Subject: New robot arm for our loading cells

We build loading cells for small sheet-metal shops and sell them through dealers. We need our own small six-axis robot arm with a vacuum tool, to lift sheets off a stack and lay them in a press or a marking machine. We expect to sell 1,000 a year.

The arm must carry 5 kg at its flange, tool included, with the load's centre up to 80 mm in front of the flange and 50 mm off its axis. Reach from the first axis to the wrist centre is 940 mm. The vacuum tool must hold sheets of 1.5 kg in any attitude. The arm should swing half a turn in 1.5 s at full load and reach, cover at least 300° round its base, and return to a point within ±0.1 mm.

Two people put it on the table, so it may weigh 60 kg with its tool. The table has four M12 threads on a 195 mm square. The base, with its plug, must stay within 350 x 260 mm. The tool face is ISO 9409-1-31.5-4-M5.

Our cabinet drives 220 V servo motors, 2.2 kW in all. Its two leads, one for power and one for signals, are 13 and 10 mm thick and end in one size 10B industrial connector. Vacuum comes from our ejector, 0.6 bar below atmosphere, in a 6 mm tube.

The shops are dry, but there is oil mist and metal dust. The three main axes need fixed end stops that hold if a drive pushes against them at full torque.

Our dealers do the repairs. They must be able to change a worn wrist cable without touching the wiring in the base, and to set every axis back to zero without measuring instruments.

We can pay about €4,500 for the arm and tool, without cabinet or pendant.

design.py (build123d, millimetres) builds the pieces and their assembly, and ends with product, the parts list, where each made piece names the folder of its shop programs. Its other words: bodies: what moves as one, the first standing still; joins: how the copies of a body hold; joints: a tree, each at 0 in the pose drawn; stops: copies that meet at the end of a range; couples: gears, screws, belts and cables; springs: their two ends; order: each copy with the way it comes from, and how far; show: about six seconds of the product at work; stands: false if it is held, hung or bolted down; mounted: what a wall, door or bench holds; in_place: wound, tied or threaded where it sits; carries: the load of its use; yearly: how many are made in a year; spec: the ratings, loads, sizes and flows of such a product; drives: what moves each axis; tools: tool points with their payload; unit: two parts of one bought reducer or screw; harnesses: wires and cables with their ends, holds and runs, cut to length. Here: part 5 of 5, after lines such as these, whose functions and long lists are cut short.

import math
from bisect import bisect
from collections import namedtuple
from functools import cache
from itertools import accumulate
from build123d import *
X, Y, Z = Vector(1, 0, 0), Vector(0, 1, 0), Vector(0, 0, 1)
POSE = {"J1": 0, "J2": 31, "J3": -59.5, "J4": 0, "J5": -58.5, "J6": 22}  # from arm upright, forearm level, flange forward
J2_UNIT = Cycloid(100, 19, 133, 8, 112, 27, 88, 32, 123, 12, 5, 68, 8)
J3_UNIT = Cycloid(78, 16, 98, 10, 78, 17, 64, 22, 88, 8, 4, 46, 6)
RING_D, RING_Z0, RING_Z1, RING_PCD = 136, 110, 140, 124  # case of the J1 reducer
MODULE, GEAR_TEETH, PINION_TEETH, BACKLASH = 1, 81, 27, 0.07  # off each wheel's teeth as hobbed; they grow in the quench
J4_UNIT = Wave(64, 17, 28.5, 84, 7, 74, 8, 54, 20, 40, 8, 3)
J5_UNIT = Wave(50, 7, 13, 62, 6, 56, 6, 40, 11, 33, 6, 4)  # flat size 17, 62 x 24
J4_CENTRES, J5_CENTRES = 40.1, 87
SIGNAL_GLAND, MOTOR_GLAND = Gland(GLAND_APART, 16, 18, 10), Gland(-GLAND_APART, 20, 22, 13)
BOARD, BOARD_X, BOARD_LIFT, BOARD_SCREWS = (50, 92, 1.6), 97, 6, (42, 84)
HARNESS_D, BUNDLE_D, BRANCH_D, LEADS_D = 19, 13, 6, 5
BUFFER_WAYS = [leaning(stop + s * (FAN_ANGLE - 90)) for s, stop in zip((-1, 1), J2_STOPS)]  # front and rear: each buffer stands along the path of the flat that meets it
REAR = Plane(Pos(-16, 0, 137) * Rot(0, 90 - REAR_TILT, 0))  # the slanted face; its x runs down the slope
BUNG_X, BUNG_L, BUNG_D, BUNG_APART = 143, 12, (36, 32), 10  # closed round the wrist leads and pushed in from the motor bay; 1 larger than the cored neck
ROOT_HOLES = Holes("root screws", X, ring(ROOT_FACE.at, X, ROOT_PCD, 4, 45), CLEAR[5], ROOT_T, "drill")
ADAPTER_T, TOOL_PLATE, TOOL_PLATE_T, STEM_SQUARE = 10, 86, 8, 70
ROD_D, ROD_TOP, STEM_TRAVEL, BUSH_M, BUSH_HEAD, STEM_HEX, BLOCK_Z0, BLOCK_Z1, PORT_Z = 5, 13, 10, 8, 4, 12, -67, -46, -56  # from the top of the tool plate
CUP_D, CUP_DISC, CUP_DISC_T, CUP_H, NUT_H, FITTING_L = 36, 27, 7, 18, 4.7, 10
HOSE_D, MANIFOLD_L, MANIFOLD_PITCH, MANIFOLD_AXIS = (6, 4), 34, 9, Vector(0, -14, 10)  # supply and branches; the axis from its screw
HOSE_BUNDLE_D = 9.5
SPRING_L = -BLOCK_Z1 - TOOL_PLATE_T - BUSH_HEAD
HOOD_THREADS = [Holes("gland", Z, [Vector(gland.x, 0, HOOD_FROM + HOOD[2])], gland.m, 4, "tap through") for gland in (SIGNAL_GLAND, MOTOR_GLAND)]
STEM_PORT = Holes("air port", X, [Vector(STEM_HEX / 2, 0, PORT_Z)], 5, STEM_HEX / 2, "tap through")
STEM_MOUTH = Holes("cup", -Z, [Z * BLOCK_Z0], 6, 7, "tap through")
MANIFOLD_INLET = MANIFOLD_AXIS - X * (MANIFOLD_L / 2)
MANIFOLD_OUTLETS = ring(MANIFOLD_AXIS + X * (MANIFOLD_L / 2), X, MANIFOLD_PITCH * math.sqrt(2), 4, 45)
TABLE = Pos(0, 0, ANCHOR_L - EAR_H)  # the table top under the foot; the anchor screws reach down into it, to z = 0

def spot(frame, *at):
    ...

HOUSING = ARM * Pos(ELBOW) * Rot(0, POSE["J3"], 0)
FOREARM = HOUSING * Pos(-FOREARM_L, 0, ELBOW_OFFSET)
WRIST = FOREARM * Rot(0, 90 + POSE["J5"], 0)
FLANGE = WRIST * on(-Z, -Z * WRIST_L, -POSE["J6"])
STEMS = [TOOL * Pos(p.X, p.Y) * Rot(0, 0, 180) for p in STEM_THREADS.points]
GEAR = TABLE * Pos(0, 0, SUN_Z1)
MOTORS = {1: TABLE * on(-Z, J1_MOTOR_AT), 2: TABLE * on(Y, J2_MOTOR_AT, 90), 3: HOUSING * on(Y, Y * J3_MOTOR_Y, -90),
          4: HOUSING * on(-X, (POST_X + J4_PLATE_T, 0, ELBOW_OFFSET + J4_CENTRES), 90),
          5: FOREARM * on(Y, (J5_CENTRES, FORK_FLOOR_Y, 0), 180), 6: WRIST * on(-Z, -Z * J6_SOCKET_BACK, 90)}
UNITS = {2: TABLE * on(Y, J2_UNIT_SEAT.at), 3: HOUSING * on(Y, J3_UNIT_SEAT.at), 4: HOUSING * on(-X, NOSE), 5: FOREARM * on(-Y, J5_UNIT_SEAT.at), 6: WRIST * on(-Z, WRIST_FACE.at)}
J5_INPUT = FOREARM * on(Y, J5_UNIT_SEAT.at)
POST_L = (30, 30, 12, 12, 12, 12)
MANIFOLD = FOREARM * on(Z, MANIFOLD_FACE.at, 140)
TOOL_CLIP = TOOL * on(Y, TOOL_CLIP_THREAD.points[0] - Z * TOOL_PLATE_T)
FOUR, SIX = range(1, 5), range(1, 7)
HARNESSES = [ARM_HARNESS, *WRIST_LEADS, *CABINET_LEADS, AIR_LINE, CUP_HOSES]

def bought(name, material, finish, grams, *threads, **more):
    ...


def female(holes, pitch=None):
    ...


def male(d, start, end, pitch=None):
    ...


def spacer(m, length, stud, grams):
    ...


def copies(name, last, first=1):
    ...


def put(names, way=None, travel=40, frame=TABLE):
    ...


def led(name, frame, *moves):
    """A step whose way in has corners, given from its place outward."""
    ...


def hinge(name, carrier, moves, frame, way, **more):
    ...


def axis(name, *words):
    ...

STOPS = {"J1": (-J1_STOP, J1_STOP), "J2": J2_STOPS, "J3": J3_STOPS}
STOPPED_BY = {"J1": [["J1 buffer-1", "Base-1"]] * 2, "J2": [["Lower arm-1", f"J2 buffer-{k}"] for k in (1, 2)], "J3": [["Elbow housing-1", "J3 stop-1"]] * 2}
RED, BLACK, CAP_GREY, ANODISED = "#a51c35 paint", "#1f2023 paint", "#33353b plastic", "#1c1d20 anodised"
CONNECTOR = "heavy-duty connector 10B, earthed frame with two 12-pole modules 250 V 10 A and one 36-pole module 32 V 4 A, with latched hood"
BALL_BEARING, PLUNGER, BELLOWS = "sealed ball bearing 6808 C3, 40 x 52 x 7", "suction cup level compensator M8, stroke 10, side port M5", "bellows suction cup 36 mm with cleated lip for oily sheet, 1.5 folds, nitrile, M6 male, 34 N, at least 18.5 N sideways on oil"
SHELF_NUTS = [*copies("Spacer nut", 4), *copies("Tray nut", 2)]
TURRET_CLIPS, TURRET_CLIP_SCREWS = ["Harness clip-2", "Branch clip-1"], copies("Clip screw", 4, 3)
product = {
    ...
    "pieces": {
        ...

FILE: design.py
        "Motor pilot seal": bought("O-ring 56 x 2, nbr", "rubber", "black rubber", 0.7),
        "Hub seal": bought("O-ring 28 x 2, nbr", "rubber", "black rubber", 0.4),
        "Drain seal": bought("O-ring 8 x 2, nbr", "rubber", "black rubber", 0.12),
        "Plug washer": bought("copper washer DIN 7603 A 6 x 10 x 1", "copper", "copper", 0.4),
        "Shaft screw washer": bought("copper washer DIN 7603 A 5 x 9 x 1", "copper", "copper", 0.4),
        "Buffer spacer": bought("spacer tube 4.2 x 6 x 4", "steel", "zinc steel", 0.5),
        "J1 buffer washer": bought("large washer ISO 7093 M6, 6.4 x 18 x 1.6", "steel", "zinc steel", 2.8),
        "Key": bought("parallel key DIN 6885 A 5 x 5 x 20", "steel C45", "bright steel", 3.7),
        "Pulley key": bought("parallel key JIS B 1301, square ends, 3 x 3 x 6", "steel C45", "bright steel", 0.4),
        "Pinion washer": bought("extra large washer ISO 7094 M5, 5.5 x 18 x 2", "steel", "zinc steel", 3.6),
        "Base socket": bought(CONNECTOR, "aluminium", BLACK, 190),
        "Hood": bought(CONNECTOR, "aluminium", BLACK, 230, *[female(holes, 1.5) for holes in HOOD_THREADS]),
        "Earth lock washer": bought("toothed lock washer DIN 6797 A 5.3", "spring steel", "zinc steel", 0.2),
        **{name: bought(f"cable gland M{size.m} x 1.5 for {size.cable} mm screened cable, short", "brass", "nickel", grams, male(size.m, (0, 0, 0), (0, 0, -6), 1.5))
           for name, size, grams in (("Hood gland", SIGNAL_GLAND, 22), ("Motor lead gland", MOTOR_GLAND, 34))},
        "Elbow gland": bought("flanged cable gland for a 19 mm conduit", "PA6", "black plastic", 14),
        **{f"{name} clip": bought(f"P-clip {d} mm, nylon, M{m}", "PA6", "black plastic", grams)
           for name, d, m, grams in (("Harness", HARNESS_D, 5, 1.3), ("Base", BUNDLE_D, 5, 1.1), ("Branch", BRANCH_D, 5, 0.7), ("Fork", LEADS_D, 5, 0.5), ("Wrist", LEADS_D, 3, 0.5),
                                     ("Elbow", LEADS_D, 5, 0.7), ("Hose", HOSE_D[0], 5, 0.7), ("Tool", HOSE_BUNDLE_D, 3, 0.9))},
        "Cable bung": bought("slit tapered rubber cable bung 32 to 36, two holes 5", "rubber", "black rubber", 11),
        "Turret bung": bought("slit rubber cable bung with a lip, for a 32 mm hole, one hole 11 and two holes 6", "rubber", "black rubber", 7),
        "Manifold": bought("push-in pneumatic distributor, one 6 mm tube to four 4 mm tubes, with lug", "PA6", "black plastic", 9),
        "Board spacer": spacer(3, BOARD_LIFT, 4, 1.3), "Short clip post": spacer(5, POST_L[2], 6, 5), "Long clip post": spacer(5, POST_L[1], 6, 13),
        "Stem bush": bought(PLUNGER, "brass", "nickel", 5, male(BUSH_M, (0, 0, -TOOL_PLATE_T), (0, 0, 0))),
        "Stem": bought(PLUNGER, "brass", "nickel", 32, female(STEM_PORT._replace(depth=4)), female(STEM_MOUTH), male(ROD_D, (0, 0, 0), (0, 0, ROD_TOP))),
        "Cup holder": bought(BELLOWS, "aluminium", "aluminium", 12, male(6, (0, 0, 0), (0, 0, 6))),
        "Cup": bought(BELLOWS, "rubber NBR", "black rubber", 5, flexible=True),
        "Air fitting": bought("miniature push-in pneumatic fitting M5, 4 mm tube, straight", "brass", "nickel", 3, male(5, (0, 0, 0), (0, 0, -3.5))),
    },
    "bodies": {
        "base": ["Base-1"],
        "turret": ["Turret-1", "J1 reducer case-1", *copies("J1 case screw", 14), "Bearing outer ring-1", "Sleeve seal-1", *copies("Large spigot seal", 2), *copies("Grease plug", 3), "Turret bung-1",
                   "J1 buffer-1", "J1 buffer screw-1", *copies("J2 buffer", 2), *copies("J2 buffer screw", 4), *copies("Large motor", 2), *copies("Large motor screw", 8), *copies("Power plug", 2),
                   *copies("Encoder plug", 2), "J2 reducer case-1", *copies("J2 case screw", J2_UNIT.n), "Input seal-1", *copies("Short clip post", 2), *TURRET_CLIPS, *TURRET_CLIP_SCREWS,
                   "Hose clip-1", "Clip screw-8", "Earth lock washer-3", "Earth screw-3", "Motor pilot seal-1", *copies("Plug washer", 3), "J1 stop pin-1", "J1 buffer washer-1", *copies("Buffer spacer", 4)],
        "centre gear": ["Centre gear-1", "J1 reducer sun-1", *copies("Gear screw", 4), "Bearing inner ring-1"],
        "J1 rotor": ["Large motor shaft-1", "Key-1", "Pinion-1", "Pinion washer-1", "Shaft screw-1"],
        "J2 rotor": ["Large motor shaft-2", "Key-2", "J2 reducer input gear-1", "Shaft screw washer-1", "Shaft screw-2"],
        "lower arm": ["Lower arm-1", "J2 reducer output-1", "J3 reducer output-1", *copies("Shoulder screw", J2_UNIT.out_n), *copies("Elbow screw", J3_UNIT.out_n), "Dowel-2", "Dowel-3",
                      "J3 stop-1", *copies("Buffer spacer", 6, 5), *copies("J3 stop screw", 2), "Long clip post-2", "Harness clip-1", "Clip screw-2", "Earth lock washer-4", "Earth screw-4",
                      *copies("Hub seal", 2), *copies("Plug washer", 6, 5), *copies("Grease plug", 6, 5)],
        "elbow": ["Elbow housing-1", "J3 reducer case-1", "Small spigot seal-1", "Input seal-2", *copies("J3 case screw", J3_UNIT.n), "Elbow motor-1", *copies("Elbow motor screw", 4),
                  "Side cap-1", *copies("Side cap screw", 5), "Rear cap-1", *copies("Rear cap screw", 6), "Elbow gland-1", "Hose clip-2", *copies("Gland screw", 2), "Small motor-1", *copies("Small motor screw", 2),
                  "J4 motor plate-1", *copies("J4 plate washer", 2), *copies("J4 plate screw", 2), "J4 belt-1", *copies("Elbow clip", 2), "Clip screw-7", "J4 reducer housing-1", *copies("J4 housing screw", J4_UNIT.n),
                  "Plug washer-7", "Grease plug-7"],
        "J3 rotor": ["Elbow motor shaft-1", "Key-3", "J3 reducer input gear-1", "Shaft screw washer-2", "Shaft screw-3"],
        "J4 rotor": ["Small motor shaft-1", "Pulley-1", "Pulley key-1", "Set screw-1"],
        "J4 input": ["J4 reducer input-1", "J4 pulley-1", *copies("J4 pulley screw", 3)],
        "forearm": ["Forearm-1", "J4 reducer output-1", "Collar-1", *copies("Collar screw", J4_UNIT.out_n), "Forearm sleeve-1", *copies("Sleeve screw", 2), *copies("Forearm screw", 4), "Dowel-4", *copies("Wrist cover", 2),
                    *copies("Wrist cover screw", 12), "Small motor-2", *copies("J5 motor screw", 2), "J5 motor plate-1", *copies("J5 plate washer", 2), *copies("J5 plate screw", 2), "J5 belt-1",
                    "J5 reducer housing-1", *copies("J5 housing screw", J5_UNIT.n), "Bearing outer ring-2", *copies("Short clip post", 4, 3), *copies("Fork clip", 2), *copies("Clip screw", 6, 5), "Cable bung-1", "Manifold-1", "Manifold screw-1"],
        "J5 rotor": ["Small motor shaft-2", "Pulley-2", "Pulley key-2", "Set screw-2"],
        "J5 input": ["J5 reducer input-1", "J5 pulley-1", "Pulley key-3", "Set screw-3"],
        "wrist": ["Wrist body-1", "J5 reducer output-1", *copies("J5 output screw", J5_UNIT.out_n), "Trunnion-1", *copies("Trunnion screw", 3), "Bearing inner ring-2", "Wrist clip-1", "Wrist clip screw-1", "J6 motor-1",
                  *copies("J6 motor screw", 2), "J6 reducer housing-1", *copies("J6 housing screw", 4)],
        "J6 rotor": ["J6 motor shaft-1", "J6 reducer input-1"],
        "flange": ["Tool flange-1", "J6 reducer output-1", *copies("Flange screw", 3), "Flange dowel-1", "Tool dowel-1", "Tool adapter-1", "Tool plate-1", *copies("Tool screw", 4), *copies("Stem bush", 4), "Tool clip-1", "Tool clip screw-1"],
        **{f"stem {k}": [f"{name}-{k}" for name in ("Stem", "Stem nut", "Stem lock nut", "Cup holder", "Cup", "Air fitting", "Stem spring")] for k in FOUR},
    },
    "joins": [
        ["Bearing inner ring-1", "Centre gear-1", "press"], ["Bearing inner ring-2", "Trunnion-1", "press"], ["Bearing outer ring-2", "Forearm-1", "press"], ["J1 stop pin-1", "Turret-1", "press"],
        ["Sleeve seal-1", "Turret-1", "press"], ["Input seal-1", "Turret-1", "press"], ["Input seal-2", "Elbow housing-1", "press"], ["Cable bung-1", "Forearm-1", "press"], ["J1 buffer-1", "J1 stop pin-1", "press"],
        ["Turret bung-1", "Turret-1", "press"],
        *[[f"Cup-{k}", f"Cup holder-{k}", "press"] for k in FOUR],  # the rubber grips the holder's neck
        # m6 pins in H7 holes, set with retaining compound and drawn at their nominal size
        ["Tool dowel-1", "Tool adapter-1", "press"], ["Dowel-1", "Base-1", "press"], ["Dowel-2", "J2 reducer output-1", "press"], ["Dowel-3", "J3 reducer output-1", "press"], ["Dowel-4", "Collar-1", "press"], ["Flange dowel-1", "Tool flange-1", "press"],
        *[[nut, "Tray-1", "press"] for nut in (*SHELF_NUTS, *copies("Tab nut", 2))],  # clinched: the sheet flows into a groove in each shank
    ],

    "joints": [
        axis("J1", "base", "turret", TABLE * Pos(0, 0, RING_Z0), Z), axis("J2", "turret", "lower arm", UNITS[2], Z), axis("J3", "lower arm", "elbow", UNITS[3], Z),
        axis("J4", "elbow", "forearm", UNITS[4], Z), axis("J5", "forearm", "wrist", UNITS[5], -Z), axis("J6", "wrist", "flange", UNITS[6], -Z),
        hinge("J1 sun", "turret", "centre gear", GEAR, Z), hinge("J1 motor", "turret", "J1 rotor", MOTORS[1], -Z),
        hinge("J2 motor", "turret", "J2 rotor", MOTORS[2], Z), hinge("J3 motor", "elbow", "J3 rotor", MOTORS[3], Z),
        hinge("J4 wave generator", "elbow", "J4 input", UNITS[4], Z), hinge("J4 motor", "elbow", "J4 rotor", MOTORS[4], Z),
        hinge("J5 wave generator", "forearm", "J5 input", J5_INPUT, Z), hinge("J5 motor", "forearm", "J5 rotor", MOTORS[5], Z), hinge("J6 motor", "wrist", "J6 rotor", MOTORS[6], -Z),
        *[{**hinge(f"cup {k}", "flange", f"stem {k}", place, Z), "type": "slide", "range": [0, STEM_TRAVEL]} for k, place in zip(FOUR, STEMS)],
    ],
    # The cabinet keeps each axis within TRAVEL, and the folded wrist out of a zone round the turret. The buffers of J1 to J3 lie just beyond TRAVEL; J4 to J6 have none.
    "stops": [*[{"joint": name, "at": round(at - POSE[name], 2), "between": pair} for name in STOPS for at, pair in zip(STOPS[name], STOPPED_BY[name])],
              *[{"joint": f"cup {k}", "at": at, "between": [f"{name}-{k}", f"Stem bush-{k}"]} for k in FOUR for at, name in ((0, "Stem nut"), (STEM_TRAVEL, "Stem"))]],
    "springs": [{"copy": f"Stem spring-{k}", "from": [f"stem {k}", spot(place, 0, 0, BLOCK_Z1)], "to": ["flange", spot(place, 0, 0, BLOCK_Z1 + SPRING_L)]} for k, place in zip(FOUR, STEMS)],
    "couples": [
        {"follows": "J1 sun", "drive": "J1", "ratio": -27, "between": ["J1 reducer sun-1", "J1 reducer carrier-1"], "unit": True},
        {"follows": "J1 motor", "drive": "J1 sun", "ratio": -GEAR_TEETH / PINION_TEETH, "between": ["Pinion-1", "Centre gear-1"]},
        {"follows": "J2 motor", "drive": "J2", "ratio": 81, "between": ["J2 reducer input gear-1", "J2 reducer output-1"], "unit": True},
        {"follows": "J3 motor", "drive": "J3", "ratio": -81, "between": ["J3 reducer input gear-1", "J3 reducer output-1"], "unit": True},
        {"follows": "J4 wave generator", "drive": "J4", "ratio": -50, "between": ["J4 reducer input-1", "J4 reducer output-1"], "unit": True},
        {"follows": "J4 motor", "drive": "J4 wave generator", "between": ["Pulley-1", "J4 pulley-1"], "belt": "J4 belt-1"},
        {"follows": "J5 wave generator", "drive": "J5", "ratio": -50, "between": ["J5 reducer input-1", "J5 reducer output-1"], "unit": True},
        {"follows": "J5 motor", "drive": "J5 wave generator", "between": ["Pulley-2", "J5 pulley-1"], "belt": "J5 belt-1"},
        {"follows": "J6 motor", "drive": "J6", "ratio": -50, "between": ["J6 reducer input-1", "J6 reducer output-1"], "unit": True},
    ],
    "drives": [  # the motor's torque through its gearing at 80% (strain wave 70%), or the reducer's rating where that is less
        {"joint": joint, "by": [f"{motor}-{k}", f"{motor} shaft-{k}"], "rated": rated, "peak": peak, "speed": speed, "brake": True}
        for joint, motor, k, rated, peak, speed in (("J1", "Large motor", 1, 150, 370, 237), ("J2", "Large motor", 2, 155, 460, 267), ("J3", "Elbow motor", 1, 82, 245, 370),
                                                    ("J4", "Small motor", 1, 16, 34, 337), ("J5", "Small motor", 2, 11, 23, 600), ("J6", "J6 motor", 1, 5.4, 18, 588))],
    "tools": [{"on": "Tool flange-1", "at": spot(FLANGE, 0, 0, 0), "payload_kg": 5}],  # the arm's rating at its flange; the four cups take sheets of up to 1.5 kg in any attitude
    "carries": [{"on": ["Tool flange-1"], "newtons": 50}],
    "harnesses": HARNESSES,
    # Each belt is hung on its motor's pulley and slid sideways onto the driven one with the motor plate slid in, and tensioned by sliding this out; the caps and covers are bedded in sealant,
    # and J1 to J3 are filled with grease from the port on one side of the reducer until it comes out on the other
    "order": [
        put("Base-1"), put("Rating plate-1", Y), put(copies("Rating plate screw", 4), Y), put("Plug washer-4", X, 80), put("Grease plug-4", X, 80),
        put("Dowel-1", Z), put("Sleeve liner-1", Z), put("Base sleeve-1", Z, 100), put(["Sleeve flange seal-1", "Drain seal-1"], Z, 100),
        {"group": "J1 reducer", "steps": [
            put(["J1 reducer case-1", "J1 reducer carrier-1", "J1 reducer sun-1"]), put("Large spigot seal-1", Z), put("Centre gear-1", Z), put(copies("Gear screw", 4), Z),
            put(["Bearing inner ring-1", "Bearing outer ring-1"], Z)]},
        {"group": "turret", "steps": [
            put("Turret-1"), put("Sleeve seal-1", -Z, 60), put("@J1 reducer", -Z, 60), put(copies("J1 case screw", 14), -Z, 60),
            *[put(f"J1 {name}-1", -Z) for name in ("stop pin", "buffer", "buffer washer", "buffer screw")]]},
        put("@turret", Z, 110), put(copies("Carrier screw", 8), -Z, 120),
        put(copies("Short clip post", 2), Z, 180), put("Input seal-1", Y, 60),
        {"group": "J2 reducer", "steps": [put(["J2 reducer case-1", "J2 reducer output-1"]), put("Large spigot seal-2", -Y), put("Dowel-2", Y)]},
        put("@J2 reducer", Y, 80), put(copies("J2 case screw", J2_UNIT.n), Y, 60),
        *[put(names, toward, 25) for k, toward in zip(FOUR, BUFFER_WAYS) for names in (copies("Buffer spacer", 2 * k, 2 * k - 1), f"J2 buffer-{k}", copies("J2 buffer screw", 2 * k, 2 * k - 1))],
        {"group": "J1 motor", "steps": [put(["Large motor-1", "Large motor shaft-1"]), put("Key-1", X, 50), put("Pinion-1", -Z, 50), put("Pinion washer-1", -Z), put("Shaft screw-1", -Z)]},
        put("Motor pilot seal-1", Z, 150), put("@J1 motor", Z, 200), put(copies("Large motor screw", 4), Z, 150),
        {"group": "J2 motor", "steps": [put(["Large motor-2", "Large motor shaft-2"]), put("Key-2", -Z, 50), put("J2 reducer input gear-1", Y, 50), put("Shaft screw washer-1", Y), put("Shaft screw-2", Y)]},
        put("@J2 motor", -Y, 140), put(copies("Large motor screw", 8, 5), -Y, 120),
        *[put([f"{name}-{k}" for k in ports], toward) for ports, toward in (((1, 3), -Y), ((2,), Y)) for name in ("Plug washer", "Grease plug")],
        {"group": "lower arm", "steps": [put("Lower arm-1"), put(copies("Hub seal", 2), -Y), put(copies("Plug washer", 6, 5), Y, 80), put(copies("Grease plug", 6, 5), Y, 80)]},
        put("@lower arm", Y, 80), put(copies("Shoulder screw", J2_UNIT.out_n), Y, 100), put("Long clip post-2", Y, 90), put("J3 stop-1", -Y), put(copies("Buffer spacer", 6, 5), -Y), put(copies("J3 stop screw", 2), -Y),
        {"group": "J3 reducer", "steps": [put(["J3 reducer case-1", "J3 reducer output-1"]), put("Small spigot seal-1", -Y), put("Dowel-3", Y)]},
        {"group": "J3 motor", "steps": [put(["Elbow motor-1", "Elbow motor shaft-1"]), put("Key-3", X, 50, MOTORS[3]), put("J3 reducer input gear-1", Y), put("Shaft screw washer-2", Y), put("Shaft screw-3", Y)]},
        {"group": "J4 reducer", "steps": [
            put(["J4 reducer housing-1", "J4 reducer output-1", "J4 reducer input-1"]), put("J4 pulley-1", X, 20, HOUSING), put(copies("J4 pulley screw", 3), X, 20, HOUSING)]},
        {"group": "J4 motor", "steps": [
            put(["Small motor-1", "Small motor shaft-1"]), put("J4 motor plate-1", Z, 30, MOTORS[4]), put(copies("Small motor screw", 2), -Z, 90, MOTORS[4]),
            put("Pulley key-1", X, 30, MOTORS[4]), put("Pulley-1", Z, 30, MOTORS[4]), put("Set screw-1", X, 30, MOTORS[4])]},
        {"group": "elbow", "steps": [
            put("Elbow housing-1"), put("Input seal-2", Y, 60), put("@J3 reducer", Y, 60), put(copies("J3 case screw", J3_UNIT.n), Y),
            put("@J4 reducer", -X, 70, HOUSING), put(copies("J4 housing screw", J4_UNIT.n), -X, 40, HOUSING), put("@J4 motor", X, 170, HOUSING), {"put": ["J4 belt-1"], "in_place": "threaded"},
            put(copies("J4 plate washer", 2), X, 130, HOUSING), put(copies("J4 plate screw", 2), X, 140, HOUSING),
            put("@J3 motor", -Y, 140), put(copies("Elbow motor screw", 4), -Y, 130), put("Elbow gland-1", Y), put("Hose clip-2", Y), put(copies("Gland screw", 2), Y),
            put("Plug washer-7", -Z, 20, HOUSING), put("Grease plug-7", -Z, 20, HOUSING)]},
        put("@elbow", -Y, 60), put(copies("Elbow screw", J3_UNIT.out_n), Y, 80),
        put("Collar-1", -X, 40, HOUSING), put(copies("Collar screw", J4_UNIT.out_n), -X, 30, HOUSING), put("Forearm sleeve-1", -X, 100, HOUSING), put(copies("Sleeve screw", 2), -X, 20, HOUSING), put("Dowel-4", -X, 20, HOUSING),
        {"group": "J5 reducer", "steps": [put(["J5 reducer housing-1", "J5 reducer output-1", "J5 reducer input-1"]), put("Pulley key-3", X, 40, J5_INPUT), put("J5 pulley-1", Y, 30), put("Set screw-3", X, 40, J5_INPUT)]},
        {"group": "J5 motor", "steps": [
            put(["Small motor-2", "Small motor shaft-2"]), put("J5 motor plate-1", Y, 30), put(copies("J5 motor screw", 2), -Y, 90), put("Pulley key-2", X, 30, MOTORS[5]), put("Pulley-2", Y, 30), put("Set screw-2", X, 30, MOTORS[5])]},
        {"group": "J6 drive", "steps": [
            put(["J6 reducer housing-1", "J6 reducer output-1", "J6 reducer input-1"]), put(["J6 motor-1", "J6 motor shaft-1"], Z, 30, WRIST), put(copies("J6 motor screw", 2), Z, 90, WRIST)]},
        put("Forearm-1", -X, 30, HOUSING), *[led(f"Forearm screw-{k}", FOREARM, -X * 20, Y * (3 * p.Y)) for k, p in zip(FOUR, ROOT_HOLES.points)],
        put("Wrist body-1", -X, 100, FOREARM), put("@J5 reducer", Y), put(copies("J5 housing screw", J5_UNIT.n), Y), put(copies("J5 output screw", J5_UNIT.out_n), -Y, 100),
        {"group": "trunnion", "steps": [put("Trunnion-1"), put(["Bearing outer ring-2", "Bearing inner ring-2"], Y)]}, put("@trunnion", -Y), put(copies("Trunnion screw", 3), -Y),
        put("@J6 drive", -Z, 100, WRIST), put(copies("J6 housing screw", 4), -Z, 40, WRIST),
        {"group": "tool flange", "steps": [put("Tool flange-1"), put("Flange dowel-1", -Z, 30, FLANGE)]},  # tool face on the anvil; a cup punch stops on the floor of the recess
        put("@tool flange", Z, 30, FLANGE), put(copies("Flange screw", 3), Z, 30, FLANGE),  # the screws draw it home
        {"group": "tray", "steps": [put("Tray-1"), put(SHELF_NUTS, -Z, 15), put(copies("Tab nut", 2), -X, 110)]},
        {"group": "connector plate", "steps": [
            put("Connector plate-1"), put("Base socket-1", X), put(copies("Socket screw", 2), X), put("@tray", -X), put(copies("Tray screw", 2), X), put([*copies("Board spacer", 4), "Long clip post-1"], Z),
            put("Battery board-1", Z, 60), put(copies("Board screw", 4), Z, 60), put("Earth lock washer-1", Z), put("Earth screw-1", Z), put("Base clip-1", Z), put("Clip screw-1", Z)]},
        *[put(f"Earth {name}-{k}", toward, travel) for k, toward, travel in ((2, X, 50), (3, Z, 30), (4, Y, 80)) for name in ("lock washer", "screw")],
        led("Turret bung-1", TABLE, Z * 8, Vector(16, 24, 0), Y * 60), put("Harness clip-2", Y, 60), put("Branch clip-1", X),
        *[led(name, TABLE, Z * 12, toward * 80) for name, toward in zip(TURRET_CLIP_SCREWS, (Y - X / 4, X))], put(["Harness clip-1", "Hose clip-1"], Y, 60), put(["Clip screw-2", "Clip screw-8"], Y, 60),
        put("Elbow clip-1", -Y, 90), led("Elbow clip-2", HOUSING, -Y * 50, Z * 10, -Y * 40), put("Clip screw-7", -Y, 90),
        put(["Power plug-1", "Encoder plug-1"], X, 20), put(["Power plug-2", "Encoder plug-2"], -Z, 10),
        put("Wrist clip-1", -Y), put("Wrist clip screw-1", -Y), put(copies("Short clip post", 4, 3), -Y), put(copies("Fork clip", 2), -Y), put(copies("Clip screw", 6, 5), -Y), led("Cable bung-1", FOREARM, X * (J5_CENTRES - BUNG_X - BUNG_L / 2), Y * 80),
        put("@J5 motor", Y, 100), put(copies("J5 plate washer", 2), Y), put(copies("J5 plate screw", 2), Y), {"put": ["J5 belt-1"], "in_place": "threaded"},
        put("@connector plate", X, 110), put(copies("Plate screw", 4), X),
        put("Side cap-1", -Y, 60), put(copies("Side cap screw", 5), -Y, 70), put("Rear cap-1", REAR.z_dir, 40, HOUSING), put(copies("Rear cap screw", 6), REAR.z_dir, 50, HOUSING),
        put("Wrist cover-1", -Y), put(copies("Wrist cover screw", 6), -Y), put("Wrist cover-2", Y), put(copies("Wrist cover screw", 12, 7), Y),
        put("Hood-1", X), put(["Hood gland-1", "Motor lead gland-1"], X),
        {"group": "vacuum tool", "steps": [
            put("Tool plate-1"), put(copies("Stem bush", 4), Z, 30, FLANGE), put(copies("Stem spring", 4), Z, 30, FLANGE), put(copies("Stem", 4), Z, 80, FLANGE),
            put(copies("Stem nut", 4), -Z, 30, FLANGE), put(copies("Stem lock nut", 4), -Z, 30, FLANGE), put(copies("Air fitting", 4), X, 15, STEMS[0]),
            *[put([f"Cup holder-{k}", f"Cup-{k}"], Z, 30, FLANGE) for k in FOUR], put("Tool clip-1", Z, 30, TOOL_CLIP), put("Tool clip screw-1", Z, 30, TOOL_CLIP)]},
        {"group": "adapter", "steps": [put("Tool adapter-1"), put("Tool dowel-1", Z, 30, FLANGE)]},
        put("@adapter", Z, 30, FLANGE), put("@vacuum tool", Z, 60, FLANGE), put(copies("Tool screw", 4), Z, 110, FLANGE),
        put("Manifold-1", Z, 40, HOUSING), put("Manifold screw-1", Z, 40, HOUSING), put(copies("Anchor screw", 4), Z),
    ],
    "show": [
        {"move": {"J1": 40, "J2": -50, "J3": 35, "J5": 12}, "seconds": 1.2},
        {"move": {"J2": -61, "J3": 25, "J5": 33}, "seconds": 0.7},
        {"move": {f"cup {k}": 6 for k in FOUR}, "seconds": 0.2},
        {"move": {"J2": -35, "J3": 40, "J5": -8, **{f"cup {k}": 0 for k in FOUR}}, "seconds": 0.8},
        {"move": {"J1": -70, "J6": 90}, "seconds": 1.2},
        {"move": {"J2": -60, "J3": 90, "J4": 90, "J5": 22, "J6": 180}, "seconds": 1.2},
        {"move": {name: 0 for name in POSE}, "seconds": 1.4},
    ],
    "stands": False,
    "mounted": ["Base-1", *copies("Anchor screw", 4)],
    "spec": {"grams": 53600, "volts": 220, "watts": 2200,
             "flows": [{"of": "air", "bar": 0.6, "in": start, "out": to, "bore": 2} for start, to in (  # 0.6 bar below the air round it, from each cup through the manifold
                 *[(spot(stem, 0, 0, BLOCK_Z0 - CUP_DISC_T), spot(stem, STEM_PORT.points[0] + X * (FITTING_L - 2))) for stem in STEMS],
                 *[(spot(MANIFOLD, outlet - X * 2), spot(MANIFOLD, MANIFOLD_INLET + X * 2)) for outlet in MANIFOLD_OUTLETS])]},
}
